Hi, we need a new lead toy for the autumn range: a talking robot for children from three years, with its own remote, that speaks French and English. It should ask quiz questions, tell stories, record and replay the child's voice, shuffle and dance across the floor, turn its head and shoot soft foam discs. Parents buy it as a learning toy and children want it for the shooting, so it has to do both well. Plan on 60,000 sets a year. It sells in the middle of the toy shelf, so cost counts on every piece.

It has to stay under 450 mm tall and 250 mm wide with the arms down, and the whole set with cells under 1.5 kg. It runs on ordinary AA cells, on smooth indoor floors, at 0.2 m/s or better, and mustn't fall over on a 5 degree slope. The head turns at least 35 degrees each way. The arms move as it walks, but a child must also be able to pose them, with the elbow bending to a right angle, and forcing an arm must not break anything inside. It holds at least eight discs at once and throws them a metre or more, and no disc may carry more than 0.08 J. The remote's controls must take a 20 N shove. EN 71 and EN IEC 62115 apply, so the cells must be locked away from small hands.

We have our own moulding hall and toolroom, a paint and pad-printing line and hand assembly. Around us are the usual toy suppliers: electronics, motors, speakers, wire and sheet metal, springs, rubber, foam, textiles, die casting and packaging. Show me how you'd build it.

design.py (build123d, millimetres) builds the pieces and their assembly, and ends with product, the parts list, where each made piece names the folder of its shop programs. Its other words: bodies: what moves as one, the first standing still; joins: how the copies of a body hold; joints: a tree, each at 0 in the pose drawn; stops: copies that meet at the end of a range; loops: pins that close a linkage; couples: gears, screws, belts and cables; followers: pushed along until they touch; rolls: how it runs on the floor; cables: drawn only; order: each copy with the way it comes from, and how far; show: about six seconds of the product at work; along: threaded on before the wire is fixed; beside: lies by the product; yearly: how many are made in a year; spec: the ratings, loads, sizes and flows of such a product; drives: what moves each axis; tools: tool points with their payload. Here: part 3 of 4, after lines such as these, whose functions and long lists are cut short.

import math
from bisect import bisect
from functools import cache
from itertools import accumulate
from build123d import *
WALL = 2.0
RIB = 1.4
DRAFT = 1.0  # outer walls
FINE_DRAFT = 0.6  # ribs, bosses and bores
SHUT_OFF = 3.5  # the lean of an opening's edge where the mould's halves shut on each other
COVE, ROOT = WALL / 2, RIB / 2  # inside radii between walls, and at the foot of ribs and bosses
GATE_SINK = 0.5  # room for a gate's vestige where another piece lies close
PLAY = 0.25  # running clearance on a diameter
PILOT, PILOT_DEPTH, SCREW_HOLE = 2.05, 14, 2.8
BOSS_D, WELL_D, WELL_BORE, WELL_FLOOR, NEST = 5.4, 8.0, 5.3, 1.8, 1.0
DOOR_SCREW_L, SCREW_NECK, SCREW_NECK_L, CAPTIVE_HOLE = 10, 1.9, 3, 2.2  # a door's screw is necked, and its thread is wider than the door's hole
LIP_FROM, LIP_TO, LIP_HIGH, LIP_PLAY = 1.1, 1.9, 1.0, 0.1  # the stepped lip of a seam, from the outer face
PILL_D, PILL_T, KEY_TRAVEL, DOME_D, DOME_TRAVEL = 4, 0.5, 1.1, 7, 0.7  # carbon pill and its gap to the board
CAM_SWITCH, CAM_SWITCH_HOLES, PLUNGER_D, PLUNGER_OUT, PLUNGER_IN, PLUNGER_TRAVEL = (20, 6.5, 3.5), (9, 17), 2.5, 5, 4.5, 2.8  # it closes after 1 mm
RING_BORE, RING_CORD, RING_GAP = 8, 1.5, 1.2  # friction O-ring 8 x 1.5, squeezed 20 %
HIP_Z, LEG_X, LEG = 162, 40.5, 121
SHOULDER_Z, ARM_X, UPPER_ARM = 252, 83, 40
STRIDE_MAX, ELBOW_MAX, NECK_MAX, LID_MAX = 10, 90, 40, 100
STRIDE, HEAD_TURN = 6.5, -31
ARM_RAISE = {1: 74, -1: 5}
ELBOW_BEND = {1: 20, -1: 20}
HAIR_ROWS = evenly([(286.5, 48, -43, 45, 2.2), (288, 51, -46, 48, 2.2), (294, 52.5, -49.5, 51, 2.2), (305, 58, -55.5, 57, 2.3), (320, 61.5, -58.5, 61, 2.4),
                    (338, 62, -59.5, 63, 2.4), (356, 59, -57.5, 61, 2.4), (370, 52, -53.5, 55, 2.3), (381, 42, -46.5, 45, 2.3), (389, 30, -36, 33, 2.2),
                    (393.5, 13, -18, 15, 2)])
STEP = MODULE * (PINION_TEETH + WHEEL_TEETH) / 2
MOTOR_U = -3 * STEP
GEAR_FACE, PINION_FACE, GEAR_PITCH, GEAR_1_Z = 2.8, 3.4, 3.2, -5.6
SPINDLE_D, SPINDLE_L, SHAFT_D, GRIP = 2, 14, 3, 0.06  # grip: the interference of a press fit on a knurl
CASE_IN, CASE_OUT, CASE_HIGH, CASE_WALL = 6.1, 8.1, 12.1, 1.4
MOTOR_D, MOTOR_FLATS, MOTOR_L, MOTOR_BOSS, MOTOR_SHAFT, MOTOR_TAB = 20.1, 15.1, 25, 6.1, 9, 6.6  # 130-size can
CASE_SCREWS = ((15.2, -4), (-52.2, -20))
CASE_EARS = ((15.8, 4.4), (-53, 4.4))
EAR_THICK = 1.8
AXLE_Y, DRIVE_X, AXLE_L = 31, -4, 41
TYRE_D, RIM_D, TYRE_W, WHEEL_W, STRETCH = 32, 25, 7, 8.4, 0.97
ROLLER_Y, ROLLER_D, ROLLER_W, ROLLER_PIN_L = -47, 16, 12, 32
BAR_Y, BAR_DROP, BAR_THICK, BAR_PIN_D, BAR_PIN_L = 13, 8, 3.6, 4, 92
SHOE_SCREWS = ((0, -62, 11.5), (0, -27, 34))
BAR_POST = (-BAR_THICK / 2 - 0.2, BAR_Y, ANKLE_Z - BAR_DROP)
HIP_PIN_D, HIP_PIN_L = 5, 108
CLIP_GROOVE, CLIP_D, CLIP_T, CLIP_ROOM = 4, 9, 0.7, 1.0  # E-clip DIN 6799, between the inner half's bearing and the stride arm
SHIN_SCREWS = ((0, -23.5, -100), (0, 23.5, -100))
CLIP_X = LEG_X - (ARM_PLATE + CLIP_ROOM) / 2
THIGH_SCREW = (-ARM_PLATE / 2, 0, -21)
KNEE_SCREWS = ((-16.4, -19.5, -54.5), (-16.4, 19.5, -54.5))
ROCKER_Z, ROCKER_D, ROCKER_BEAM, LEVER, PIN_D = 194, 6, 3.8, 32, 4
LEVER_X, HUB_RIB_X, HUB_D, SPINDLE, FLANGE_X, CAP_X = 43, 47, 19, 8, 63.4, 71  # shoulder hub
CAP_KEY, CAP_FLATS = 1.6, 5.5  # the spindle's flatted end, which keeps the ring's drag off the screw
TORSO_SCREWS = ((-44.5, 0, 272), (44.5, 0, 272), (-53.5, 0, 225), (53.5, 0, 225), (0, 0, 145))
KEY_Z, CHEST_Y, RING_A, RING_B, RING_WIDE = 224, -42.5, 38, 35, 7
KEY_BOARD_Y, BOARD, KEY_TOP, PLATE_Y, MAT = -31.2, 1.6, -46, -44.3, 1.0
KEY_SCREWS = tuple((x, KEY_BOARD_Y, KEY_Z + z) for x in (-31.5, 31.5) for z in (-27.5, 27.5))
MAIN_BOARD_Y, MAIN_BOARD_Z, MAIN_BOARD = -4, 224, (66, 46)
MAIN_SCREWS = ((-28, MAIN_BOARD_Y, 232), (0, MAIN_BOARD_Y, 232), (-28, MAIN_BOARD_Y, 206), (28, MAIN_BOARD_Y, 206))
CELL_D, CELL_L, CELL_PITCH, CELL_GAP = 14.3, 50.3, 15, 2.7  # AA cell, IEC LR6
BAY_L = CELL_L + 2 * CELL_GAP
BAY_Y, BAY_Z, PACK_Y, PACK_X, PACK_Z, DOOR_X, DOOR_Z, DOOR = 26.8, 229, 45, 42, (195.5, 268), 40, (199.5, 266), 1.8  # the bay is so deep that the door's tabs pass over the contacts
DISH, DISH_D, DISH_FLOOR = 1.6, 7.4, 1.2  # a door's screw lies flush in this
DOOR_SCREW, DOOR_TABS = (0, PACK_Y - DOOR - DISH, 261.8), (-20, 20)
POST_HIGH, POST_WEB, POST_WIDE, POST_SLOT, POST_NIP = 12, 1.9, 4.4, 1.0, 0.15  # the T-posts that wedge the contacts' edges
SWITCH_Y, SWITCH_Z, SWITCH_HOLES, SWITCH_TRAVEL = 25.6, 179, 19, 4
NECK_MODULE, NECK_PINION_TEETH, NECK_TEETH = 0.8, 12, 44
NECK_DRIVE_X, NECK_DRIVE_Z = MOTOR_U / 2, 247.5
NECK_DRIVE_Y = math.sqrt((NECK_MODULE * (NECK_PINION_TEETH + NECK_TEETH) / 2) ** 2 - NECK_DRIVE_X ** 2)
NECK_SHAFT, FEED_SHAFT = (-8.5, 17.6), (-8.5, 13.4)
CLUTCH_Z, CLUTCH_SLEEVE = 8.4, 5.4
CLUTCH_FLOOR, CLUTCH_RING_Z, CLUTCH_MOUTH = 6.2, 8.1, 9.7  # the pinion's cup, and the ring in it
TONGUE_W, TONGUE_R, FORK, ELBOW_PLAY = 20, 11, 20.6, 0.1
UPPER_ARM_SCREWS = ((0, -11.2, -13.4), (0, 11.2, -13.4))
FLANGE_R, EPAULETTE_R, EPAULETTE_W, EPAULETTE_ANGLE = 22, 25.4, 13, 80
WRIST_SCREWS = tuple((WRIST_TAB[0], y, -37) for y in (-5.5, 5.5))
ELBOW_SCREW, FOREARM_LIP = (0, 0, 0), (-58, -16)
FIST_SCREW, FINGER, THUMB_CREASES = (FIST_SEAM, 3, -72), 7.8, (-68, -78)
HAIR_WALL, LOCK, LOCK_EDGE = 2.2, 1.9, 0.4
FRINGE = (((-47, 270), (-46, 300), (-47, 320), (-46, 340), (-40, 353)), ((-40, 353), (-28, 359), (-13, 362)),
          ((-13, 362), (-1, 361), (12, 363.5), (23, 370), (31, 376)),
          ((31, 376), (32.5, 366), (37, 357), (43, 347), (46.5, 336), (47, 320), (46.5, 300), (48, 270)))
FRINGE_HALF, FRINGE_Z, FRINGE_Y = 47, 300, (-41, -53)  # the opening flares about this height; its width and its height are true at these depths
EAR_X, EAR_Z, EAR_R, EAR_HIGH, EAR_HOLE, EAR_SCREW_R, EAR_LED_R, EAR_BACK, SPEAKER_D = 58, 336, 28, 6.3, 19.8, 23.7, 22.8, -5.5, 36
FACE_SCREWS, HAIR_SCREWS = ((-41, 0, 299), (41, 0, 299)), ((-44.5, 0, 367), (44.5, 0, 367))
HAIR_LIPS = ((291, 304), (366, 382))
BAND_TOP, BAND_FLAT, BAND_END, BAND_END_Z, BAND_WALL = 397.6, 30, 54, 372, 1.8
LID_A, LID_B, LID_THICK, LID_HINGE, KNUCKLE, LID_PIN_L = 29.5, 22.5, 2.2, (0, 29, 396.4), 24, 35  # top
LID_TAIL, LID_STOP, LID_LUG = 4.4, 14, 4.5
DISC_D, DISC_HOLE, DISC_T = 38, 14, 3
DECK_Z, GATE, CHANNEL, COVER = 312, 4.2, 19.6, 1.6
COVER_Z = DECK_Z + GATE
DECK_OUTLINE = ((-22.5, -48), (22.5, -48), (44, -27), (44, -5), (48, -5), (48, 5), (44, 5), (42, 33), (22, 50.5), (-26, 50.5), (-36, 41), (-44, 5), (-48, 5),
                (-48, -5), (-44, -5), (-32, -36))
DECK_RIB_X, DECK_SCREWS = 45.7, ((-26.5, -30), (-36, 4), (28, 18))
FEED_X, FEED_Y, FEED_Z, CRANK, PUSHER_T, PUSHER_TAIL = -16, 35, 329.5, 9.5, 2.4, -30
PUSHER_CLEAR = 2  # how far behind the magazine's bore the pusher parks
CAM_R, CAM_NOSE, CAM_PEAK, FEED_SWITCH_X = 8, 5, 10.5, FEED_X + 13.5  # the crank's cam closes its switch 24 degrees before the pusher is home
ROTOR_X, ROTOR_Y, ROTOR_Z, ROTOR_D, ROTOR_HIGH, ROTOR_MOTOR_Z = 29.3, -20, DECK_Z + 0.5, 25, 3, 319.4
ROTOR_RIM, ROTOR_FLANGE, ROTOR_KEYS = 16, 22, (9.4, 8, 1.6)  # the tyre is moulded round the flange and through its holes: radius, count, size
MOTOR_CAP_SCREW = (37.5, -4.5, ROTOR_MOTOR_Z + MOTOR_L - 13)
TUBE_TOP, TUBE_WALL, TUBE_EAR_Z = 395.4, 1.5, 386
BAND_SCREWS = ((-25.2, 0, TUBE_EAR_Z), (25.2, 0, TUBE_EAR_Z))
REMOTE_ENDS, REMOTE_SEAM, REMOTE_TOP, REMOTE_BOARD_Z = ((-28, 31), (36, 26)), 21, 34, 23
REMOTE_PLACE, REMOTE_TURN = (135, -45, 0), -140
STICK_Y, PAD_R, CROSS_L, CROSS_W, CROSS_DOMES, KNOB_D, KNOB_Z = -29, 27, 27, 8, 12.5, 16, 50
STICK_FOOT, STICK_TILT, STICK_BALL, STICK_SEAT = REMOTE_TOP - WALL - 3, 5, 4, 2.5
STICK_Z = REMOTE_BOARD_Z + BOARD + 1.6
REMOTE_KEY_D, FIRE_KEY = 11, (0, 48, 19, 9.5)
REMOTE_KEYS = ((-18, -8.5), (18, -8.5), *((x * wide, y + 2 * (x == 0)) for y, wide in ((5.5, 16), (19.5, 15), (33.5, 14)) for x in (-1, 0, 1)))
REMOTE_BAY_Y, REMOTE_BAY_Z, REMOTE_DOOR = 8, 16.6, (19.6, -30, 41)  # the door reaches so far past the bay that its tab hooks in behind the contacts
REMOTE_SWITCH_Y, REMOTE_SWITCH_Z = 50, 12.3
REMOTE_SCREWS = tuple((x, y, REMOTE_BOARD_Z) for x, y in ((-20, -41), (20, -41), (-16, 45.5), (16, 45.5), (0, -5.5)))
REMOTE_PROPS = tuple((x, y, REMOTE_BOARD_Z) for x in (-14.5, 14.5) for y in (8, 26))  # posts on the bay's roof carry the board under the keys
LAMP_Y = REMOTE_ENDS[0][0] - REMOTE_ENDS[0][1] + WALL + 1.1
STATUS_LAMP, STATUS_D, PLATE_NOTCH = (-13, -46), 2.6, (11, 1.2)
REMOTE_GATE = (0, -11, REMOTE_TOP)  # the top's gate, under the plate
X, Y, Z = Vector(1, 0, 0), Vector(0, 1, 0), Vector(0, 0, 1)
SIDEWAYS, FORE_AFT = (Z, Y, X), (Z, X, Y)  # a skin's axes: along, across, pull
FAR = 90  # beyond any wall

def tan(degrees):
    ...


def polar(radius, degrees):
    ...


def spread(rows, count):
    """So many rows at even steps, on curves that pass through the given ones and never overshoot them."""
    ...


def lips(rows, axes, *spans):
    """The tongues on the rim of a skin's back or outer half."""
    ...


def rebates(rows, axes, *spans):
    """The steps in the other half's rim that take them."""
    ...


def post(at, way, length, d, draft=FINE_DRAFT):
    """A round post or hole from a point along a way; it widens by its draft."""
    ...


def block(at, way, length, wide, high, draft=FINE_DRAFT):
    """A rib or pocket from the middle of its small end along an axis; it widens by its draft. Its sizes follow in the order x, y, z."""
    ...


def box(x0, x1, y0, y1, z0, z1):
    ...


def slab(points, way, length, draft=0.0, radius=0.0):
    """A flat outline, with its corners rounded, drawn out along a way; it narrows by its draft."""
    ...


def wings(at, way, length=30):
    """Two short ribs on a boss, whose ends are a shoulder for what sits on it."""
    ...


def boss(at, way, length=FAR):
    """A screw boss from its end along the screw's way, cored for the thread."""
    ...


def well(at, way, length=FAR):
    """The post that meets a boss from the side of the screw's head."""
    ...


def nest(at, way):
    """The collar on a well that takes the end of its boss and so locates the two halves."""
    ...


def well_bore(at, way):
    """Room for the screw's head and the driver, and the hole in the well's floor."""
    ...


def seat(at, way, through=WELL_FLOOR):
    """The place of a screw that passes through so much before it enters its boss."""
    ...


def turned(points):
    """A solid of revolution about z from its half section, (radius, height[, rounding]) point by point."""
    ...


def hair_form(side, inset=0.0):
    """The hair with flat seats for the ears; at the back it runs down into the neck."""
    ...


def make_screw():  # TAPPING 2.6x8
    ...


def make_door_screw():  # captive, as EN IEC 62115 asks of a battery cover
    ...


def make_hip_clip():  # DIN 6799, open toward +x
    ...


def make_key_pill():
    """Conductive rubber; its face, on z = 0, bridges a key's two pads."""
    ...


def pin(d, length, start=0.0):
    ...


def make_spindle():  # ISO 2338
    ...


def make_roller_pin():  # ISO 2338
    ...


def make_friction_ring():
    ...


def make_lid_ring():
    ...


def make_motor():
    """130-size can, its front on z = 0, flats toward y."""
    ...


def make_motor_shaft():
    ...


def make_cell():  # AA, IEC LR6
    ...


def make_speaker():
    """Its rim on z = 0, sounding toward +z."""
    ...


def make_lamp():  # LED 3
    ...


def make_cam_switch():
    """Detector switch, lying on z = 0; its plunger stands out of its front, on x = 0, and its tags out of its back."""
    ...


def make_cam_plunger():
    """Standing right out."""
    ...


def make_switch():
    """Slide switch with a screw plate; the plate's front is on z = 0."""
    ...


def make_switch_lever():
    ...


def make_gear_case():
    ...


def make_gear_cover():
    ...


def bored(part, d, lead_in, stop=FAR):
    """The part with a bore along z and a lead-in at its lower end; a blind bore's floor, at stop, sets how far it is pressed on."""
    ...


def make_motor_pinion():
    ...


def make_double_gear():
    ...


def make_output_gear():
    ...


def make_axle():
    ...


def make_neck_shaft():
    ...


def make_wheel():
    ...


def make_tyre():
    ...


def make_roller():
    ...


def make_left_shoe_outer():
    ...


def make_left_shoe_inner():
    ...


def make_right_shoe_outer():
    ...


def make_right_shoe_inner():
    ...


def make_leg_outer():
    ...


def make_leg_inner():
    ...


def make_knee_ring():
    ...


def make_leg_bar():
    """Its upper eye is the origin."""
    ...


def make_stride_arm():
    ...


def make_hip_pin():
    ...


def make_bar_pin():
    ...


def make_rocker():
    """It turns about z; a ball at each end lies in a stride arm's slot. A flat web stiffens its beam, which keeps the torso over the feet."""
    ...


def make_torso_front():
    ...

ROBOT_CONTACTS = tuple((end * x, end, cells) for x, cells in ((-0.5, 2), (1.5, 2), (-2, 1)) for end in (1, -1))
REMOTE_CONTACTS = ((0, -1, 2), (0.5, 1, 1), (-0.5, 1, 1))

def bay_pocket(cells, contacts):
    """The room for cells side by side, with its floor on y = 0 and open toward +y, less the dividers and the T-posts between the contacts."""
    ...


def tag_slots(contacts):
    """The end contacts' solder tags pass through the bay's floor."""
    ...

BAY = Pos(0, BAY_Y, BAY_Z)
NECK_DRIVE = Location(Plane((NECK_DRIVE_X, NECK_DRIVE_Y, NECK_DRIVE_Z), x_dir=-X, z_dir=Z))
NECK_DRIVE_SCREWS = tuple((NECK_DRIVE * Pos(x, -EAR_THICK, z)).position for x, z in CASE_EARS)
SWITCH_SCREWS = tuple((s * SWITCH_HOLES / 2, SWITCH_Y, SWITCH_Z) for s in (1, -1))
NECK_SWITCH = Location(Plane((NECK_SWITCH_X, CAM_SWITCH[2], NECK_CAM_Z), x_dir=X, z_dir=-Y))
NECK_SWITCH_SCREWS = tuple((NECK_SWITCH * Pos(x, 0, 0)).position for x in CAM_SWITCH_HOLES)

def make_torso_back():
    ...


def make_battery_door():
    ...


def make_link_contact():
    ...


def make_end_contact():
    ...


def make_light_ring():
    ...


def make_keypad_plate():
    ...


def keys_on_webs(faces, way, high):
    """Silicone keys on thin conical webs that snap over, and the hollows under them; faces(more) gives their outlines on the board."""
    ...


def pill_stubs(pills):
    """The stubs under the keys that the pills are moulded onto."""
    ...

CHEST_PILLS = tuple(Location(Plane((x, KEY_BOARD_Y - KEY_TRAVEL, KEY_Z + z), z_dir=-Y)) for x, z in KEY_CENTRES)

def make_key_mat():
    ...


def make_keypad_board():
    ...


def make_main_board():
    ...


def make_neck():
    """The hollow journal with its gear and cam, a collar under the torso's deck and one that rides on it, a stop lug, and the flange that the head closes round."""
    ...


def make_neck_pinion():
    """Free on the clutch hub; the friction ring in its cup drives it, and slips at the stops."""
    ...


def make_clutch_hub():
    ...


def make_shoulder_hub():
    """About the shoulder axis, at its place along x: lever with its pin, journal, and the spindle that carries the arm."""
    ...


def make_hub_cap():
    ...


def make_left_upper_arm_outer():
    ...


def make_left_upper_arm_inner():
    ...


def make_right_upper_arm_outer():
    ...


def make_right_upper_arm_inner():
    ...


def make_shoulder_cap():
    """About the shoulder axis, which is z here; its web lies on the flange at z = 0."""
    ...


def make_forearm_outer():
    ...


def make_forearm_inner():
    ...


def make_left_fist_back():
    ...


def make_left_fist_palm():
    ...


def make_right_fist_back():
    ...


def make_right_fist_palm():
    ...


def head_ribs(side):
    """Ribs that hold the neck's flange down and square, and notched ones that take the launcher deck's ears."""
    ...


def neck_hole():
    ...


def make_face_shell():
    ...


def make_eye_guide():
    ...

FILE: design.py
def fringe_cut():
    """The opening of the hair round the face, widening forward."""
    def outline(y):
        wide, high = (1 + (true - y) * tan(SHUT_OFF) / FRINGE_HALF for true in FRINGE_Y)
        spots = [[Vector(x * wide, y, FRINGE_Z + (z - FRINGE_Z) * high) for x, z in line] for line in FRINGE]
        return Wire([*(Edge.make_spline(line) for line in spots), Edge.make_line(spots[-1][-1], spots[0][0])])

    return Solid.make_loft([outline(5), outline(-80)], ruled=True)

def hair_notches():
    """Half-round openings at the parting for ears and magazine, with notches for the ears' bosses and lamps and the band's posts."""
    root, long, crown = 52, 24, 384
    ears = [post((s * root, 0, EAR_Z), X * s, long, 2 * EAR_HOLE, 0)
            + [block((s * (root + long / 2), k * y, EAR_Z), Y * -k, deep, long, high, SHUT_OFF) for y, deep, high in ((3, 3, 53.4), (25, 10, 4)) for k in (1, -1)] for s in (1, -1)]
    return [*ears, post((0, 0, crown), Z, long, 2 * (CHANNEL + TUBE_WALL + 1), 0)
            + [post((x, y, crown), Z, long, WELL_D + 0.6, 0) + box(x, 0, -4.3, 4.3, crown, crown + long) for x, y, _ in BAND_SCREWS]]


def crown_ribs(side):
    """The band's screws draw the magazine's ears up against these."""
    return [block((x - math.copysign(1.2, x), 0, z + 3.08), Y * side, 30, 1.8, 6) for x, _, z in BAND_SCREWS]


def make_hair_front():
    with BuildPart() as room:
        add(hair_form(-1, HAIR_WALL))
        add([*crown_ribs(-1), *(boss(p, -Y) for p in HAIR_SCREWS)], mode=Mode.SUBTRACT)
    with BuildPart() as hair:
        add(hair_form(-1))
        add(room.part, mode=Mode.SUBTRACT)
        add(fringe_cut(), mode=Mode.SUBTRACT)
        rim = hair.edges(Select.NEW)
        fillet([rim.filter_by(lambda e: s * e.center().X > FRINGE_HALF - 5).sort_by(Axis.Y)[0] for s in (1, -1)], LOCK_EDGE)  # the front edges of the side locks
        add([*hair_notches(), *rebates(HAIR_ROWS, FORE_AFT, *HAIR_LIPS)], mode=Mode.SUBTRACT)
    return hair.part


def make_hair_back():
    screws = (*FACE_SCREWS, *HAIR_SCREWS)
    with BuildPart() as room:
        add(hair_form(1, HAIR_WALL))
        add([*head_ribs(1), *crown_ribs(1), *(well(p, -Y) for p in screws)], mode=Mode.SUBTRACT)
    with BuildPart() as hair:
        add(hair_form(1))
        add(room.part, mode=Mode.SUBTRACT)
        add([*(nest(p, -Y) for p in screws), *lips(HAIR_ROWS, FORE_AFT, *HAIR_LIPS)])
        add([neck_hole(), *hair_notches(), *(well_bore(p, -Y) for p in screws)], mode=Mode.SUBTRACT)
    return hair.part


def band_form(inset=0.0, roof=None):
    """The headband: its plan, drawn up with draft and cut to its arch."""
    roof, low = inset if roof is None else roof, BAND_END_Z - 14
    corners = [(BAND_END - inset, 11.5 - inset), (BAND_FLAT + 2, 15 - inset)]
    edges = []
    for s in (1, -1):
        (x0, y0), (x1, y1) = ((s * x, s * y) for x, y in corners)
        edges += [Edge.make_line((x0, -y0, low), (x0, y0, low)), Edge.make_line((x0, y0, low), (x1, y1, low)), Edge.make_line((-x0, y0, low), (-x1, y1, low)),
                  Edge.make_three_point_arc((x1, y1, low), (0, s * (LID_B + 3 - inset), low), (-x1, y1, low))]
    plan = Face(Wire(edges))
    top, end = BAND_TOP - roof, BAND_END_Z - 1.5 * roof
    arch = [Edge.make_line((-BAND_FLAT, -40, top), (BAND_FLAT, -40, top)), Edge.make_line((-BAND_END - 6, -40, low), (BAND_END + 6, -40, low))]
    for s in (1, -1):
        arch += [Edge.make_three_point_arc((s * BAND_FLAT, -40, top), (s * BAND_END, -40, end), (s * (BAND_END + 6), -40, end - 9)), Edge.make_line((s * (BAND_END + 6), -40, end - 9), (s * (BAND_END + 6), -40, low))]
    return Solid.extrude_taper(plan if plan.normal_at().Z > 0 else -plan, Z * 45, DRAFT) & Solid.extrude(Face(Wire(arch)), Y * 80)


def scalp():
    """The top of the hair, with a little air: the band's rim follows it."""
    def outline(z, _, half, front, back, n, mid):
        spots = [polar(1, 10 * k) for k in range(36)]
        return Wire([Edge.make_spline([(half * x / size, (back if y > 0 else -front) * y / size, z + 0.2) for x, y in spots
                                       for size in [(abs(x) ** n + abs(y) ** n) ** (1 / n)]], periodic=True)])

    return Solid.make_loft([outline(*row) for row in spread(HAIR_ROWS, 30)[11:]])


def hinge_lug(side):
    """A knuckle on the lid's pin, tied forward to the band; a friction ring lies between it and the lid."""
    _, y, z = LID_HINGE
    x = side * (KNUCKLE / 2 + RING_GAP)
    return post((x, y, z), X * side, LID_LUG, 5.2, 0) + box(x, x + side * LID_LUG, LID_B - 2.5, y, z - 1.8, z + 1.2)


def make_crown_band():
    _, y, z = LID_HINGE
    stop = y + polar(LID_TAIL, LID_MAX)[0] + polar(0.6, LID_MAX)[1]
    with BuildPart() as room:
        add(band_form(BAND_WALL))
        fillet([e for e in room.edges() if e.bounding_box().min.Z > BAND_END_Z - 5 and e.bounding_box().min.Y * e.bounding_box().max.Y > 0], BAND_WALL / 2)
        add([well(Vector(p), -Z, 12) for p in BAND_SCREWS], mode=Mode.SUBTRACT)
    with BuildPart() as band:
        add(band_form())
        chamfer([e for e in band.edges() if e.bounding_box().min.Z > BAND_END_Z - 2 and e.bounding_box().min.Y * e.bounding_box().max.Y > 0], 1.1)
        add(room.part, mode=Mode.SUBTRACT)
        add(box(-LID_STOP / 2, LID_STOP / 2, LID_B + 1.2, stop, z - 6, z - 3))  # the lid's stop
        add(scalp(), mode=Mode.SUBTRACT)
        add([*(well(Vector(p), -Z, 9) for p in BAND_SCREWS), hinge_lug(1), hinge_lug(-1)])
        add([post((0, 0, 380), Z, 20, 2 * CHANNEL + 1, 0), post((0, 0, TUBE_TOP + 0.2), -Z, 15, 2 * (CHANNEL + TUBE_WALL + 0.85), DRAFT)], mode=Mode.SUBTRACT)
        add([*(well_bore(p, -Z) for p in BAND_SCREWS), post(Vector(LID_HINGE) - X * 20, X, 40, SPINDLE_D - GRIP, 0)], mode=Mode.SUBTRACT)
    return band.part


def make_lid():
    _, y, z = LID_HINGE
    with BuildPart() as lid:
        add(Solid.make_loft([Wire.make_ellipse(LID_A - less, LID_B - less, Plane.XY.offset(BAND_TOP + up)) for less, up in ((0, 0), (0.05, 1), (3, LID_THICK))], ruled=True))
        add(slab([(x, b, BAND_TOP) for x, b in ((-6, -LID_B - 3.5), (6, -LID_B - 3.5), (6, -LID_B + 3), (-6, -LID_B + 3))], Z, 1.4, 0, 2))  # a lip for the finger
        add(box(-KNUCKLE / 2, KNUCKLE / 2, LID_B - 5.5, y, BAND_TOP, BAND_TOP + LID_THICK))
        add([post((-KNUCKLE / 2, y, z), X, KNUCKLE, 5.2, 0), box(-KNUCKLE / 2, KNUCKLE / 2, y - 2.6, y, z, z + 2)])
        add(box(-LID_STOP / 2, LID_STOP / 2, y, y + LID_TAIL, z + 0.6, BAND_TOP + LID_THICK))  # its tail meets the band when the lid stands open
        add(post(Vector(LID_HINGE) - X * 20, X, 40, SPINDLE_D + PLAY, 0), mode=Mode.SUBTRACT)
    return lid.part


def make_lid_pin():
    return pin(SPINDLE_D, LID_PIN_L)


# ---- Ear, about its axis; z = 0 is its seat on the hair
EAR_SCREWS = ((0, EAR_SCREW_R, EAR_BACK), (0, -EAR_SCREW_R, EAR_BACK))


def make_ear_ring():
    with BuildPart() as room:
        add(turned([(0, -1), (EAR_R - 1.6, -1), (EAR_R - 1.7, 0.7), (21, 4.3), (0, 4.3)]))
        add([boss(p, Z) for p in EAR_SCREWS], mode=Mode.SUBTRACT)
    with BuildPart() as ring:
        add(turned([(19.7, 0), (EAR_R, 0), (EAR_R - 0.04, 1.6), (24.6, 4.3), (21, EAR_HIGH), (19.75, EAR_HIGH)]))
        add(room.part, mode=Mode.SUBTRACT)
        add([boss(p, Z, 1 - EAR_BACK) for p in EAR_SCREWS])
    return ring.part


def make_ear_bezel():
    with BuildPart() as bezel:
        add(turned([(15.5, 1.6), (20.8, 1.6), (20.8, 4.3), (19.6, 4.3), (19.55, EAR_HIGH + 0.3), (18.4, EAR_HIGH + 0.3), (15.5, 2.6)]))
    return bezel.part


def make_ear_grille():
    with BuildPart() as grille:
        add(turned([(0, 1.7), (14, 1.0), (15.4, 0), (SPEAKER_D / 2, 0), (SPEAKER_D / 2, 1.6), (15.35, 1.6), (15.3, 2.5), (8, 3.2), (0, 3.4)]))
        with BuildSketch() as slots:
            for r in (12.6, 9, 5.4):
                Circle(r + 0.8)
                Circle(r - 0.8, mode=Mode.SUBTRACT)
            for a in (45, 135):
                Rectangle(30, 1.8, rotation=a, mode=Mode.SUBTRACT)
        extrude(amount=4, mode=Mode.SUBTRACT)
        split(bisect_by=Plane.XZ.offset(SPEAKER_D / 2 - GATE_SINK), keep=Keep.BOTTOM)  # a flat for the gate, behind the bezel
    return grille.part


def make_speaker_holder():
    """It presses speaker, grille and bezel into the ring, carries two lamps, and grips the hair's wall from inside."""
    r, back = SPEAKER_D / 2, EAR_BACK - 1.6
    with BuildPart() as holder:
        with BuildSketch(Plane.XY.offset(back)):
            Circle(23.6)
            with Locations(*(p[:2] for p in EAR_SCREWS), (EAR_LED_R, 0), (-EAR_LED_R, 0)):
                Circle(3.2)
            with Locations(*(p[:2] for p in EAR_SCREWS)):
                Circle(SCREW_HOLE / 2, mode=Mode.SUBTRACT)
            with Locations((EAR_LED_R, 0), (-EAR_LED_R, 0)):
                Circle(1.53, mode=Mode.SUBTRACT)
            Circle(r - 1.4, mode=Mode.SUBTRACT)
        extrude(amount=1.6)
        add(turned([(r - 1.4, EAR_BACK), (EAR_HOLE - 0.1, EAR_BACK), (EAR_HOLE - 0.2, 1.3), (r + 0.2, 1.3), (r + 0.12, -1.2), (r - 1.3, -1.2)]))
        fillet(holder.faces().filter_by(GeomType.CONE).sort_by(SortBy.AREA)[-1].edges().sort_by(Axis.Z)[0], 0.8)
        with PolarLocations(22.2, 4, 45):
            add(post((0, 0, EAR_BACK), Z, -EAR_BACK - HAIR_WALL - 0.25, 2.6, 0))
    return holder.part


# ---- Launcher
FEEDER = Location(Plane((FEED_X, FEED_Y, FEED_Z), x_dir=-X, z_dir=-Z))
FEEDER_SCREWS = tuple((FEEDER * Pos(x, -EAR_THICK, z)).position for x, z in CASE_EARS)
FEED_SWITCH = Pos(FEED_SWITCH_X, FEED_Y, COVER_Z + COVER)


def make_launcher_deck():
    """The discs' floor, with the channel's walls, which also guide the pusher."""
    walls = ((-CHANNEL - 0.8, -47.5, 20), (CHANNEL + 0.8, -47.5, ROTOR_Y - 10.5), (CHANNEL + 0.8, ROTOR_Y + 10.5, 48), (PUSHER_TAIL - 1, 20, 43))
    with BuildPart() as deck:
        add(slab([(x, y, DECK_Z - WALL) for x, y in DECK_OUTLINE], Z, WALL, 0, 1))
        add([block((x, (y0 + y1) / 2, COVER_Z), -Z, GATE, 1.5, y1 - y0) for x, y0, y1 in walls])
        add([post((x, y, COVER_Z), -Z, GATE, BOSS_D) + post((x, y, DECK_Z - WALL - 1.5), Z, 1.5, BOSS_D, 0) for x, y in DECK_SCREWS])
        add([post((x, y, COVER_Z), -Z, 10, PILOT, 0) for x, y in DECK_SCREWS], mode=Mode.SUBTRACT)
        add([post((ROTOR_X, ROTOR_Y, DECK_Z), -Z, 0.6, ROTOR_D + 1, 0), post((ROTOR_X, ROTOR_Y, DECK_Z), -Z, 3, 6.4, 0)], mode=Mode.SUBTRACT)
    return deck.part


def motor_outline(more):
    with BuildSketch() as outline:
        with Locations((ROTOR_X, ROTOR_Y)):
            Circle(MOTOR_D / 2 + more)
            Rectangle(30, MOTOR_FLATS + 2 * more, mode=Mode.INTERSECT)
    return outline.sketch.face()


def make_launcher_cover():
    top, socket, tube_r = COVER_Z + COVER, MOTOR_CAP_SCREW[2], CHANNEL + TUBE_WALL
    outline = [(x, y) for x, y in DECK_OUTLINE if abs(x) < 45]
    seat_out = motor_outline(1.9)
    with BuildPart() as cover:
        add(slab([(x * 0.98, y, COVER_Z) for x, y in outline], Z, COVER, 0, 1))
        add(Solid.extrude_taper(seat_out.moved(Pos(0, 0, top)), Z * (socket - top), FINE_DRAFT))
        fillet(cover.edges(Select.LAST).group_by(Axis.Z)[0], ROOT)
        add([post(MOTOR_CAP_SCREW, -Z, socket - top, BOSS_D), *(block((x, y - 4.1, z + 3), -Z, z + 3 - top, 4.4, 8) for x, y, z in FEEDER_SCREWS)])  # the cap's boss, and posts for the feeder's ears
        fillet(cover.edges(Select.LAST).group_by(Axis.Z)[0], 0.5)
        add(turned([(0, top - 1), (tube_r + 2.5, top - 1), (tube_r + 2.5, top), (tube_r + 1.5, top, ROOT), (tube_r + 1.4, top + 2.8), (tube_r + 0.2, top + 2.8),
                    (tube_r + 0.1, top + 0.2), (0, top + 0.2)]))  # the magazine's socket
        add([post((FEED_SWITCH_X + x, FEED_Y, top + CAM_SWITCH[2] - 0.5), -Z, CAM_SWITCH[2] - 0.5, SCREW_HOLE - 0.12) for x in CAM_SWITCH_HOLES])  # pegs for the switch, which the feeder holds down
        add(Solid.extrude_taper(-motor_outline(0.25).moved(Pos(0, 0, socket)), -Z * (socket - ROTOR_MOTOR_Z + COVE), FINE_DRAFT), mode=Mode.SUBTRACT)
        fillet(cover.edges(Select.LAST).group_by(Axis.Z)[0], ROOT)
        extrude(motor_outline(-1.6).moved(Pos(0, 0, ROTOR_MOTOR_Z - COVE)), COVE, taper=10)  # the motor's land, inside a rounded gutter
        holes = [((0, 0), 2 * CHANNEL), ((FEED_X, FEED_Y), 2 * CRANK + 8), ((ROTOR_X, ROTOR_Y), MOTOR_BOSS + 0.1), *((p, SCREW_HOLE) for p in DECK_SCREWS)]
        add([post((x, y, COVER_Z), Z, 6, d, 0) for (x, y), d in holes], mode=Mode.SUBTRACT)
        add([post(MOTOR_CAP_SCREW, -Z, 12, PILOT, 0), *(post(p + Y, -Y, 8.2, PILOT, 0) for p in FEEDER_SCREWS)], mode=Mode.SUBTRACT)
    return cover.part


def make_motor_cap():
    """A Z-shaped clip: its foot is screwed beside the launch motor, and its ring bears on the motor's back."""
    x, y, z = MOTOR_CAP_SCREW
    back, wall_y = ROTOR_MOTOR_Z + MOTOR_L, ROTOR_Y + MOTOR_FLATS / 2 + 1.2
    with BuildPart() as cap:
        add(slab([(ROTOR_X - 4.5, wall_y, z), (x + 3.4, wall_y, z), (x + 3.4, y + 3.4, z), (x - 3.4, y + 3.4, z), (ROTOR_X - 4.5, wall_y + 2, z)], Z, WELL_FLOOR))
        add(Solid.make_loft([Wire.make_polygon([(ROTOR_X + s * (4.5 - less), wall_y + t - less * 3, height) for s, t in ((-1, -0.1), (1, -0.1), (1, 1.8), (-1, 1.8))])
                             for height, less in ((z, 0), (back + 1.6, 0.15))], ruled=True))
        add([box(ROTOR_X - 4.3, ROTOR_X + 4.3, ROTOR_Y, wall_y + 0.5, back, back + 1.6), post((ROTOR_X, ROTOR_Y, back), Z, 1.6, 9.6, 0)])
        add([post((ROTOR_X, ROTOR_Y, back), Z, 2, MOTOR_BOSS + 0.2, 0), post(MOTOR_CAP_SCREW, Z, 3, SCREW_HOLE, 0)], mode=Mode.SUBTRACT)
    return cap.part


def make_magazine():
    foot = COVER_Z + COVER + 0.2
    with BuildPart() as magazine:
        waist = CHANNEL + TUBE_WALL + (TUBE_EAR_Z - foot) * tan(FINE_DRAFT)
        add(turned([(0, foot), (CHANNEL + TUBE_WALL, foot), (waist, TUBE_EAR_Z), (waist - 0.1, TUBE_TOP), (0, TUBE_TOP)]))
        for x, y, z in BAND_SCREWS:  # ears that lie under the crown
            add([post((x, y, z - 8), Z, 8, BOSS_D), block((math.copysign(22.4, x), y, z - 8), Z, 8, 3, 2.4), box(math.copysign(19, x), x, -10, 10, z - 2, z)])
        add([post((0, 0, foot), Z, FAR, 2 * CHANNEL), *(post(p, -Z, 9, PILOT, 0) for p in BAND_SCREWS)], mode=Mode.SUBTRACT)
    return magazine.part


def make_pusher():
    """Drawn back, behind the lowest disc; the crank's pin runs in the slot of its tail."""
    slot_y, half = FEED_Y + CRANK, CHANNEL - 0.2
    with BuildPart() as pusher:
        with BuildSketch():
            Polygon((-half, 12), (half, 12), (half, slot_y + 5), (PUSHER_TAIL + 4, slot_y + 5), (PUSHER_TAIL, slot_y), (PUSHER_TAIL, slot_y - 5), (-half, slot_y - 5), align=None)
            Circle(CHANNEL + PUSHER_CLEAR, mode=Mode.SUBTRACT)
            with Locations((FEED_X, slot_y)):
                SlotCenterToCenter(2 * CRANK + 0.6, PIN_D + 0.2, mode=Mode.SUBTRACT)
        extrude(amount=PUSHER_T)
    return pusher.part


def cam_outline(less=0.0):
    """A round cam with its nose toward -x."""
    r, nose, reach = CAM_R - less, CAM_NOSE - less, CAM_PEAK - CAM_NOSE
    a = math.degrees(math.acos((r - nose) / reach))
    p, q = ([Vector(x, 0) + Vector(*polar(radius, 180 + s * a)) for s in (1, -1)] for x, radius in ((0, r), (-reach, nose)))
    face = Face(Wire([Edge.make_three_point_arc(p[0], (r, 0), p[1]), Edge.make_line(p[1], q[1]), Edge.make_three_point_arc(q[1], (-reach - nose, 0), q[0]), Edge.make_line(q[0], p[0])]))
    return face if face.normal_at().Z < 0 else -face


def make_crank():
    """In the gearbox's frame, whose z points down at the pusher; the rim on its back is the cam of the home switch."""
    start, face = CASE_OUT + 0.3, FEED_Z - DECK_Z - PUSHER_T - 0.5
    with BuildPart() as crank:
        add(Solid.extrude_taper(cam_outline().moved(Pos(0, 0, face - 2)), -Z * (face - 2.2 - start), FINE_DRAFT))
        add(Solid.extrude_taper(-cam_outline(1.5).moved(Pos(0, 0, start)), Z * (face - 2 - start), FINE_DRAFT), mode=Mode.SUBTRACT)
        with BuildSketch(Plane.XY.offset(face)):
            add(-cam_outline())
            with Locations((0, CRANK / 2)):
                SlotCenterToCenter(CRANK, 6.8, rotation=90)
        extrude(amount=-2)
        add([post((0, 0, start), Z, face - start - 1, 6.5), post((0, CRANK, face), Z, PUSHER_T + 0.1, PIN_D, 0)])
    return bored(crank.part, SHAFT_D - GRIP, 0.3, FEED_SHAFT[1])


def make_rotor():
    """Its tyre's underside is on z = 0; the motor's shaft comes from above and stops on the floor of the bore."""
    r, flange, high, floor = ROTOR_RIM / 2, ROTOR_FLANGE / 2, ROTOR_HIGH, ROTOR_MOTOR_Z - MOTOR_SHAFT - ROTOR_Z
    bore, (key_r, keys, key_d) = (SPINDLE_D - 0.04) / 2, ROTOR_KEYS
    with BuildPart() as rotor:
        add(turned([(0, floor - 1), (2.5, floor - 1), (2.6, 0.8), (r - 1.3, 0.8), (r - 1.2, 0), (r, 0), (r, 1), (flange, 1), (flange, high - 1), (r, high - 1), (r, high), (r - 1.2, high),
                    (r - 1.3, high - 0.8), (2.6, high - 0.8), (2.55, high), (bore + 0.3, high), (bore, high - 0.3), (bore, floor), (0, floor)]))
        with PolarLocations(key_r, keys):
            Hole(key_d / 2)
    return rotor.part


def make_rotor_tyre():
    rotor = make_rotor()
    with BuildPart() as tyre:
        with BuildSketch():
            Circle(ROTOR_D / 2)
            Circle(ROTOR_RIM / 2, mode=Mode.SUBTRACT)
        extrude(amount=ROTOR_HIGH)
        add(rotor, mode=Mode.SUBTRACT)
    return tyre.part


def make_disc():
    with BuildPart() as disc:
        with BuildSketch():
            Circle(DISC_D / 2)
            Circle(DISC_HOLE / 2, mode=Mode.SUBTRACT)
        extrude(amount=DISC_T)
    return disc.part


# ---- Remote
def remote_outline(less=0.0):
    (y0, r0), (y1, r1) = REMOTE_ENDS
    a = math.degrees(math.asin((r0 - r1) / (y1 - y0)))
    p, q = ([Vector(s * x, y + dy) for s in (1, -1)] for y, (x, dy) in ((y0, polar(r0 - less, a)), (y1, polar(r1 - less, a))))
    return Face(Wire([Edge.make_three_point_arc(p[1], (0, y0 - r0 + less), p[0]), Edge.make_line(p[0], q[0]),
                      Edge.make_three_point_arc(q[0], (0, y1 + r1 - less), q[1]), Edge.make_line(q[1], p[1])]))


def remote_form(side, inset=0.0):
    high, radius = (REMOTE_TOP - REMOTE_SEAM, 3.5) if side > 0 else (REMOTE_SEAM, 6)
    face = remote_outline(inset).moved(Pos(0, 0, REMOTE_SEAM - side * bool(inset)))
    form = Solid.extrude_taper(face if side > 0 else -face, Z * side * (high - inset + bool(inset)), 2 * DRAFT)
    return form.fillet(radius - inset, form.faces().sort_by(Axis.Z)[-1 if side > 0 else 0].edges())


def remote_keys(z, more=0.0):
    x, y, wide, deep = FIRE_KEY
    fire = Face(Wire.make_polygon([(x + s * (wide / 2 + more), y + t * (deep / 2 + more), z) for s, t in ((-1, -1), (1, -1), (1, 1), (-1, 1))]))
    return [*(Face(Wire.make_circle(REMOTE_KEY_D / 2 + more, Plane((x, y, z)))) for x, y in REMOTE_KEYS), fire.fillet_2d(deep / 2 + more - 0.6, fire.vertices())]


def remote_rim(z, high, outer, inner):
    """A band round the seam, between two insets."""
    return Solid.extrude((remote_outline(outer) - remote_outline(inner)).face().moved(Pos(0, 0, z)), Z * high)


def cross(z, more=0.0, length=CROSS_L):
    with BuildSketch(Plane((0, STICK_Y, z))) as outline:
        for a in (0, 90):
            SlotOverall(length + 2 * more, CROSS_W + 2 * more, rotation=a)
        fillet(outline.vertices().sort_by_distance((0, 0, 0))[:4], 2 - more)
    return outline.sketch.face()


def lamp_hole():
    """The infrared lamp looks out at the seam."""
    return post((0, REMOTE_ENDS[0][0] - REMOTE_ENDS[0][1] - 2, REMOTE_SEAM), Y, 8, 3.2, 0)


def status_hole(d=STATUS_D):
    return post((*STATUS_LAMP, REMOTE_BOARD_Z), Z, 15, d, 0)


def remote_rebate():
    return remote_rim(REMOTE_SEAM - 0.5, LIP_HIGH + LIP_PLAY + 0.5, LIP_FROM - LIP_PLAY, WALL + 0.5)


def make_remote_top():
    opening = cross(REMOTE_TOP - 4, 0.9)
    with BuildPart() as room:
        add(remote_form(1, WALL))
        add([boss(p, Z) + wings(Vector(p) + Z * BOARD, Z, 12) for p in REMOTE_SCREWS], mode=Mode.SUBTRACT)
    with BuildPart() as top:
        add(remote_form(1))
        add(room.part, mode=Mode.SUBTRACT)
        extrude([opening, *remote_keys(REMOTE_TOP - 4, 0.25)], 5, dir=Z, mode=Mode.SUBTRACT)
        add([lamp_hole(), status_hole(), remote_rebate()], mode=Mode.SUBTRACT)
    return top.part


REMOTE_BAY = Location(Plane((0, REMOTE_BAY_Y, REMOTE_BAY_Z), x_dir=X, z_dir=Y))
REMOTE_DOOR_SCREW = (0, REMOTE_DOOR[1] + 4.5, DOOR + DISH)
REMOTE_SWITCH_SCREWS = tuple((s * SWITCH_HOLES / 2, REMOTE_SWITCH_Y, REMOTE_SWITCH_Z) for s in (1, -1))


def switch_dish(more=0.0):
    """The remote's switch lies sunk in its back."""
    return block((0, REMOTE_SWITCH_Y, WALL + more), -Z, WALL + more, 12.6 + 2 * more, 8 + 2 * more, DRAFT)


def remote_tab_way(y0, y1, z):
    """A stretch of the gap for the door's tab, through the bay's end wall and the door's ledge."""
    return box(-4.5, 4.5, y0, y1, z, DOOR + 3)


def remote_hollows():
    half, y0, y1 = REMOTE_DOOR
    recess = slab([(x, y, -1) for x, y in ((-half, y0), (half, y0), (half, y1), (-half, y1))], Z, DOOR + 1, 0, 2)
    return [bay_pocket(2, REMOTE_CONTACTS).moved(REMOTE_BAY), recess, post(REMOTE_DOOR_SCREW, -Z, 3, WELL_D + 0.4, 0), post(REMOTE_DOOR_SCREW, Z, DOOR_SCREW_L - 0.5, PILOT, 0), remote_tab_way(REMOTE_BAY_Y + BAY_L / 2 - POST_SLOT, y1, 0)]


def make_remote_bottom():
    half, y0, y1 = REMOTE_DOOR
    ledge = box(-half - RIB, half + RIB, y0 - RIB, y1 + RIB, -1, 2 * DOOR) - remote_tab_way(y1, y1 + RIB, -1)
    with BuildPart() as room:
        add(remote_form(-1, WALL))
        add([block((0, REMOTE_BAY_Y, REMOTE_BAY_Z + 1.6), -Z, 20, 2 * CELL_PITCH + 3.6, BAY_L + 3.2), ledge], mode=Mode.SUBTRACT)
        add([*(well(p, Z) for p in REMOTE_SCREWS[:-1]), post(Vector(REMOTE_DOOR_SCREW) + Z * 11, -Z, 12, BOSS_D), post(Vector(REMOTE_DOOR_SCREW) + Z * 1.6, -Z, 4, WELL_D + 3.6, 0)], mode=Mode.SUBTRACT)
        add([switch_dish(1.6), *(boss(p, -Z) for p in REMOTE_SWITCH_SCREWS)], mode=Mode.SUBTRACT)
    with BuildPart() as bottom:
        add(remote_form(-1))
        add(room.part, mode=Mode.SUBTRACT)
        add([*(well(p, Z, 6) for p in REMOTE_SCREWS), *(block(p, -Z, 5.5, RIB, 7) for p in REMOTE_PROPS)])
        add(remote_rim(REMOTE_SEAM - 0.3, LIP_HIGH + 0.3, LIP_FROM, LIP_TO) - box(-2.5, 2.5, LAMP_Y - 5, LAMP_Y, REMOTE_SEAM - 1, REMOTE_TOP))
        add([*remote_hollows(), *(well_bore(p, Z) for p in REMOTE_SCREWS), *(slot.moved(REMOTE_BAY) for slot in tag_slots(REMOTE_CONTACTS))], mode=Mode.SUBTRACT)
        add([lamp_hole(), switch_dish(), block((0, REMOTE_SWITCH_Y, 2 * WALL), -Z, WALL + 0.5, 4.6 + SWITCH_TRAVEL, 3.8)], mode=Mode.SUBTRACT)
    return bottom.part


def make_remote_door():
    half, y0, y1 = REMOTE_DOOR
    with BuildPart() as door:
        with BuildSketch():
            with Locations((0, (y0 + y1) / 2)):
                RectangleRounded(2 * half - 0.5, y1 - y0 - 0.6, 1.8)
        extrude(amount=DOOR)
        add([post(REMOTE_DOOR_SCREW, -Z, 2, WELL_D, 0), box(-4, 4, y1 - 2.6, y1 + 1.4, WALL + 0.1, WALL + 1.5), box(-4, 4, y1 - 2.6, y1 - 0.3, 1, WALL + 0.5)])
        add([post(REMOTE_DOOR_SCREW, -Z, 4, CAPTIVE_HOLE, 0), post(Vector(REMOTE_DOOR_SCREW) - Z * DISH_FLOOR, -Z, 4, WELL_BORE, 0)], mode=Mode.SUBTRACT)
    return door.part


def make_remote_plate():
    opening = cross(REMOTE_TOP, 0.9)
    with BuildPart() as plate:
        add(turned([(0, 0), (PAD_R, 0), (PAD_R, 0.9), (PAD_R - 2.5, 1.5), (PAD_R - 3, 1.2), (PAD_R - 3.5, 1.5), (0, 1.5)]).moved(Pos(0, STICK_Y, REMOTE_TOP)))
        extrude([opening, *remote_keys(REMOTE_TOP, 0.25)[:2]], 3, dir=Z, mode=Mode.SUBTRACT)
        add([status_hole(), block((0, STICK_Y - PAD_R, REMOTE_TOP), Z, 3, PLATE_NOTCH[0], 2 * PLATE_NOTCH[1], 0)], mode=Mode.SUBTRACT)
        add(post(REMOTE_GATE, Z, GATE_SINK, 5, -20), mode=Mode.SUBTRACT)  # relief over the top's gate
    return plate.part


STICK_DOMES = tuple((x, STICK_Y + y) for x, y in (polar(CROSS_DOMES, a) for a in (0, 90, 180, 270)))
REMOTE_PILLS = tuple(Pos(x, y, REMOTE_BOARD_Z + BOARD + gap) for gap, centres in ((KEY_TRAVEL, (*REMOTE_KEYS, FIRE_KEY[:2])), (DOME_TRAVEL, STICK_DOMES)) for x, y in centres)


def make_remote_mat():
    z = REMOTE_BOARD_Z + BOARD
    keys, hollows = keys_on_webs(lambda more: remote_keys(z, more), Z, REMOTE_TOP + 3 - z)
    domes, under = keys_on_webs(lambda more: [Face(Wire.make_circle(DOME_D / 2 + more, Plane((x, y, z)))) for x, y in STICK_DOMES], Z, STICK_FOOT - z)
    with BuildPart() as mat:
        extrude(remote_outline(WALL + 1).moved(Pos(0, 0, z)), MAT)
        add([*keys, *domes])
        add([*hollows, *under, *(post(p, Z, 5, WELL_D + 0.5, 0) for p in REMOTE_SCREWS), post((0, STICK_Y, z), Z, 2, STICK_BALL + 0.4, 0), status_hole(4)], mode=Mode.SUBTRACT)
        add(pill_stubs(REMOTE_PILLS))
    return mat.part


def make_joystick():
    """A cross that rocks on its ball, in a hole of the board, and presses one of the mat's four domes with the flat of its flange, which also keeps it under the top."""
    foot = STICK_FOOT
    outline, hollow = cross(foot + 1), [cross(z, more, CROSS_L - 3.2).outer_wire() for z, more in ((foot, -1.8), (REMOTE_TOP + 2, -1.92))]
    with BuildPart() as stick:
        add(turned([(0, 0), (CROSS_L / 2 + 2, 0), (CROSS_L / 2 + 2, 1.4), (7.5, 2.4), (0, 2.4)]).moved(Pos(0, STICK_Y, foot)))
        add(Solid.extrude_taper(outline, Z * (REMOTE_TOP + 4 - foot - 1), 2 * DRAFT))
        fillet(stick.edges().group_by(Axis.Z)[-1], 1.5)
        add(Solid.make_loft(hollow, ruled=True), mode=Mode.SUBTRACT)
        add([post((0, STICK_Y, STICK_Z), Z, REMOTE_TOP + 3 - STICK_Z, STICK_BALL), post((0, STICK_Y, KNOB_Z + 3), -Z, KNOB_Z - REMOTE_TOP, 4.2)])
        add(post((0, STICK_Y, KNOB_Z - 6.5), -Z, KNOB_Z - REMOTE_TOP - 10, 4.3, 9))  # the stem's root
        add([block((0, 0, foot), Z, REMOTE_TOP + 2.5 - foot, 10.5, 1.2).rotate(Axis.Z, a).moved(Pos(0, STICK_Y)) for a in (45, 135)])  # ribs on the ball's post
        with Locations((0, STICK_Y, STICK_Z)):
            Sphere(STICK_BALL / 2, arc_size2=0, align=None)
    return stick.part


def make_joystick_knob():
    with BuildPart() as knob:
        Sphere(KNOB_D / 2)
        add(box(-9, 9, -9, 9, -9, -6), mode=Mode.SUBTRACT)
        add([post((0, 0, 3), -Z, 12, 4.26), turned([(3.3, -7), (4.7, -7), (4.5, 3), (3.5, 3)])], mode=Mode.SUBTRACT)
    return knob.part


# ---- The linkage
def hub_swing(stride):
    """How far a shoulder hub swings back when the leg on its side steps forward."""
    return math.degrees(math.asin((SHOULDER_Z - HIP_Z) * math.sin(math.radians(stride)) / LEVER)) - stride


def rock(stride):
    return math.degrees(math.asin((ROCKER_Z - HIP_Z) * tan(stride) / (LEG_X + 0.1)))


SIDES, NAMES = (1, -1), ("left", "right")
SWING, ROCK = hub_swing(STRIDE), rock(STRIDE)
OUTWARD = {s: Rot(0, 0, 90 - 90 * s) for s in SIDES}  # turns a shared half to face outward
LEGS = {s: Pos(s * LEG_X, 0, HIP_Z) * Rot(-s * STRIDE, 0, 0) for s in SIDES}
BARS = {s: Pos(0, BAR_Y, -BAR_DROP) * LEGS[s] for s in SIDES}
FEET = {s: Pos(s * LEG_X, -s * LEG * math.sin(math.radians(STRIDE)), 0) for s in SIDES}
HUBS = {s: Pos(0, 0, SHOULDER_Z) * Rot(s * SWING, 0, 0) * OUTWARD[s] for s in SIDES}
ARMS = {s: Pos(s * ARM_X, 0, SHOULDER_Z) * Rot(-ARM_RAISE[s], 0, 0) for s in SIDES}
FOREARMS = {s: ARMS[s] * Pos(0, 0, -UPPER_ARM) * Rot(-ELBOW_BEND[s], 0, 0) for s in SIDES}
HEAD = Rot(0, 0, HEAD_TURN)
EARS = {s: HEAD * OUTWARD[s] * Location(Plane((EAR_X, 0, EAR_Z), x_dir=Y, z_dir=X)) for s in SIDES}
FOOT_DRIVES = {s: FEET[s] * Location(Plane((s * DRIVE_X, AXLE_Y, TYRE_D / 2), x_dir=Y, z_dir=X * -s)) for s in SIDES}

GEARBOXES = (*FOOT_DRIVES.values(), NECK_DRIVE, HEAD * FEEDER)
MOTORS = (*(g * Pos(MOTOR_U, 0, -CASE_OUT) for g in GEARBOXES), HEAD * Pos(ROTOR_X, ROTOR_Y, ROTOR_MOTOR_Z) * Rot(180, 0, 0))
WHEELS = [g * flip * Pos(0, 0, CASE_OUT + 0.3) for g in FOOT_DRIVES.values() for flip in (Rot(0, 0, 0), Rot(180, 0, 0))]
REMOTE = Pos(*REMOTE_PLACE) * Rot(0, 0, REMOTE_TURN)
PINION_BEARING = math.degrees(math.atan2(NECK_DRIVE_Y, NECK_DRIVE_X))
PINION_PHASE = PINION_BEARING + 180 / NECK_PINION_TEETH + (PINION_BEARING - HEAD_TURN) % (360 / NECK_TEETH) * NECK_TEETH / NECK_PINION_TEETH
HOME_PRESS = CAM_PEAK - (FEED_SWITCH_X - FEED_X - PLUNGER_OUT)
DISC_PLACES = [*(HEAD * Pos(0, 0, DECK_Z + k * DISC_T) for k in range(7)), Pos(-115, -40, 0), Pos(-135, -85, 0)]


def facing(at, way, x_dir=None):
    return Location(Plane(Vector(at), x_dir=x_dir, z_dir=way))


def sided(point, s):
    return point[0] * s, point[1], point[2]


def cell_at(bay, x, up):
    return bay * facing((x, CELL_D / 2 + 0.1, -up * CELL_L / 2), Z * up)


def contact_at(bay, x, end):
    """On the floor of a bay, against the wall at one end."""
    return bay * facing((x * CELL_PITCH, 0, end * BAY_L / 2), Z * -end, X * -end)


def board_at(y, z):
    """Its underside on y, and its parts toward the front."""
    return facing((0, y, z), -Y, X)


if __name__ == "__main__":
    screw, ring, lid_ring, cell, lamp, disc = make_screw(), make_friction_ring(), make_lid_ring(), make_cell(), make_lamp(), make_disc()
    switch, switch_lever, cam_switch, cam_plunger = make_switch(), make_switch_lever(), make_cam_switch(), make_cam_plunger()
    door_screw, hip_clip, key_pill = make_door_screw(), make_hip_clip(), make_key_pill()
    gear_case, gear_cover, motor, motor_shaft, motor_pinion = make_gear_case(), make_gear_cover(), make_motor(), make_motor_shaft(), make_motor_pinion()
    double_gear, output_gear, spindle, axle, wheel, tyre = make_double_gear(), make_output_gear(), make_spindle(), make_axle(), make_wheel(), make_tyre()
    roller, roller_pin, leg_outer, leg_inner, knee_ring = make_roller(), make_roller_pin(), make_leg_outer(), make_leg_inner(), make_knee_ring()
    leg_bar, stride_arm, shoulder_hub, hub_cap, shoulder_cap = make_leg_bar(), make_stride_arm(), make_shoulder_hub(), make_hub_cap(), make_shoulder_cap()
    forearm_outer, forearm_inner, link_contact, end_contact = make_forearm_outer(), make_forearm_inner(), make_link_contact(), make_end_contact()
    ear_ring, ear_bezel, ear_grille, speaker, speaker_holder = make_ear_ring(), make_ear_bezel(), make_ear_grille(), make_speaker(), make_speaker_holder()
    assembly = Compound(children=[
        Pos() * make_torso_back(),  # Torso back-1
        Pos() * make_torso_front(),  # Torso front-1
        *[seat(p, -Y) * screw for p in TORSO_SCREWS],  # Torso screw
        Pos() * make_light_ring(),  # Light ring-1
        Pos() * make_keypad_plate(),  # Keypad plate-1
        Pos() * make_key_mat(),  # Key mat-1
        *[place * key_pill for place in CHEST_PILLS],  # Key pill
        board_at(KEY_BOARD_Y + BOARD, KEY_Z) * make_keypad_board(),  # Keypad board-1
        *[seat(p, -Y, BOARD) * screw for p in KEY_SCREWS],  # Keypad screw
        board_at(MAIN_BOARD_Y, MAIN_BOARD_Z) * make_main_board(),  # Main board-1
        *[seat(p, Y, BOARD) * screw for p in MAIN_SCREWS],  # Main board screw
        facing((0, SWITCH_Y, SWITCH_Z), Y, X) * switch,  # Power switch-1
        facing((SWITCH_TRAVEL / 2, SWITCH_Y, SWITCH_Z), Y, X) * switch_lever,  # Switch lever-1
        *[seat(p, Y, 0.6) * screw for p in SWITCH_SCREWS],  # Switch screw
        *[contact_at(BAY, x, end) * link_contact for x, end, cells in ROBOT_CONTACTS if cells == 2],  # Link contact
        *[contact_at(BAY, x, end) * end_contact for x, end, cells in ROBOT_CONTACTS if cells == 1],  # End contact
        *[cell_at(BAY, k * CELL_PITCH, 1 - 2 * (k % 2)) * cell for k in range(-2, 3)],  # Cell
        Pos() * make_battery_door(),  # Battery door-1
        seat(DOOR_SCREW, -Y, DISH_FLOOR) * door_screw,  # Door screw-1
        facing((-HIP_PIN_L / 2, 0, HIP_Z), X) * make_hip_pin(),  # Hip pin-1
        *[LEGS[s] * facing((s * (CLIP_X - LEG_X) - CLIP_T / 2, 0, 0), X, -Z) * hip_clip for s in SIDES],  # Hip clip
        facing((-BAR_PIN_L / 2, BAR_Y, HIP_Z - BAR_DROP), X) * make_bar_pin(),  # Bar pin-1
        Rot(0, 0, ROCK) * make_rocker(),  # Rocker-1
        *[g * gear_case for g in GEARBOXES],  # Gear case
        *[g * gear_cover for g in GEARBOXES],  # Gear cover
        *[g * seat((x, 0, z), -Y) * screw for g in GEARBOXES for x, z in CASE_SCREWS],  # Case screw
        *[m * motor for m in MOTORS],  # Motor
        *[m * motor_shaft for m in MOTORS],  # Motor shaft
        *[g * Pos(MOTOR_U, 0, GEAR_1_Z - 0.3) * motor_pinion for g in GEARBOXES],  # Motor pinion
        *[g * Pos((k - 2) * STEP, 0, -SPINDLE_L / 2) * spindle for g in GEARBOXES for k in (0, 1)],  # Spindle
        *[g * Pos((k - 2) * STEP, 0, GEAR_1_Z + k * GEAR_PITCH) * double_gear for g in GEARBOXES for k in (0, 1)],  # Double gear
        *[g * Pos(0, 0, GEAR_1_Z + 2 * GEAR_PITCH) * output_gear for g in GEARBOXES],  # Output gear
        *[g * axle for g in FOOT_DRIVES.values()],  # Axle
        *[w * wheel for w in WHEELS],  # Wheel
        *[w * Pos(0, 0, WHEEL_W - TYRE_W) * tyre for w in WHEELS],  # Tyre
        *[FEET[s] * facing((-ROLLER_PIN_L / 2, ROLLER_Y, ROLLER_D / 2), X) * roller_pin for s in SIDES],  # Roller pin
        *[FEET[s] * facing((k * ROLLER_W / 2, ROLLER_Y, ROLLER_D / 2), X * k) * roller for s in SIDES for k in (1, -1)],  # Roller
        FEET[1] * make_left_shoe_outer(),  # Left shoe outer-1
        FEET[1] * make_left_shoe_inner(),  # Left shoe inner-1
        FEET[-1] * make_right_shoe_outer(),  # Right shoe outer-1
        FEET[-1] * make_right_shoe_inner(),  # Right shoe inner-1
        *[FEET[s] * seat(sided(p, s), X * s) * screw for s in SIDES for p in (*SHOE_SCREWS, BAR_POST)],  # Shoe screw
        *[BARS[s] * leg_bar for s in SIDES],  # Leg bar
        *[LEGS[s] * OUTWARD[s] * leg_outer for s in SIDES],  # Leg outer
        *[LEGS[s] * OUTWARD[s] * leg_inner for s in SIDES],  # Leg inner
        *[LEGS[s] * stride_arm for s in SIDES],  # Stride arm
        *[LEGS[s] * OUTWARD[s] * seat(p, X) * screw for s in SIDES for p in (*SHIN_SCREWS, THIGH_SCREW)],  # Leg screw
        *[LEGS[s] * OUTWARD[s] * knee_ring for s in SIDES],  # Knee ring
        *[LEGS[s] * OUTWARD[s] * seat(p, X) * screw for s in SIDES for p in KNEE_SCREWS],  # Knee screw
        *[HUBS[s] * shoulder_hub for s in SIDES],  # Shoulder hub
        *[HUBS[s] * facing((CAP_X, 0, 0), X, Y) * hub_cap for s in SIDES],  # Hub cap
        *[HUBS[s] * seat((CAP_X + CAP_KEY, 0, 0), -X) * screw for s in SIDES],  # Hub screw
        *[HUBS[s] * facing((CAP_X - RING_GAP / 2, 0, 0), X) * ring for s in SIDES],  # Shoulder ring
        ARMS[1] * make_left_upper_arm_outer(),  # Left upper arm outer-1
        ARMS[1] * make_left_upper_arm_inner(),  # Left upper arm inner-1
        ARMS[-1] * make_right_upper_arm_outer(),  # Right upper arm outer-1
        ARMS[-1] * make_right_upper_arm_inner(),  # Right upper arm inner-1
        *[ARMS[s] * OUTWARD[s] * seat(p, X) * screw for s in SIDES for p in UPPER_ARM_SCREWS],  # Upper arm screw
        *[ARMS[s] * OUTWARD[s] * facing((FLANGE_X - ARM_X, 0, 0), X, Y) * Rot(0, 0, 90 - EPAULETTE_ANGLE) * shoulder_cap for s in SIDES],  # Shoulder cap
        *[FOREARMS[s] * OUTWARD[s] * forearm_outer for s in SIDES],  # Forearm outer
        *[FOREARMS[s] * OUTWARD[s] * forearm_inner for s in SIDES],  # Forearm inner
        *[FOREARMS[s] * OUTWARD[s] * seat(p, X) * screw for s in SIDES for p in (*WRIST_SCREWS, ELBOW_SCREW)],  # Forearm screw
        *[FOREARMS[s] * facing((s * (TONGUE_W + RING_GAP - ELBOW_PLAY) / 2, 0, 0), X) * ring for s in SIDES],  # Elbow ring
        FOREARMS[1] * make_left_fist_back(),  # Left fist back-1
        FOREARMS[1] * make_left_fist_palm(),  # Left fist palm-1
        FOREARMS[-1] * make_right_fist_back(),  # Right fist back-1
        FOREARMS[-1] * make_right_fist_palm(),  # Right fist palm-1
        *[FOREARMS[s] * seat(sided(FIST_SCREW, s), X * s) * screw for s in SIDES],  # Fist screw
        NECK_DRIVE * make_neck_shaft(),  # Neck shaft-1
        NECK_DRIVE * Pos(0, 0, CLUTCH_Z) * Rot(0, 0, PINION_PHASE) * make_neck_pinion(),  # Neck pinion-1
        NECK_DRIVE * Pos(0, 0, CLUTCH_Z) * make_clutch_hub(),  # Clutch hub-1
        NECK_DRIVE * Pos(0, 0, CLUTCH_Z + CLUTCH_RING_Z) * ring,  # Clutch ring-1
        *[seat(p, Y, EAR_THICK) * screw for p in NECK_DRIVE_SCREWS],  # Neck drive screw
        *[place * cam_switch for place in (NECK_SWITCH, HEAD * FEED_SWITCH)],  # Cam switch
        *[place * cam_plunger for place in (NECK_SWITCH, HEAD * FEED_SWITCH * Pos(HOME_PRESS, 0, 0))],  # Cam plunger
        *[seat(p, Y, CAM_SWITCH[2]) * screw for p in NECK_SWITCH_SCREWS],  # Cam switch screw
        HEAD * make_neck(),  # Neck-1
        HEAD * make_face_shell(),  # Face shell-1
        HEAD * make_hair_front(),  # Hair front-1
        HEAD * make_hair_back(),  # Hair back-1
        *[HEAD * seat(p, -Y) * screw for p in (*FACE_SCREWS, *HAIR_SCREWS)],  # Head screw
        HEAD * make_eye_guide(),  # Eye guide-1
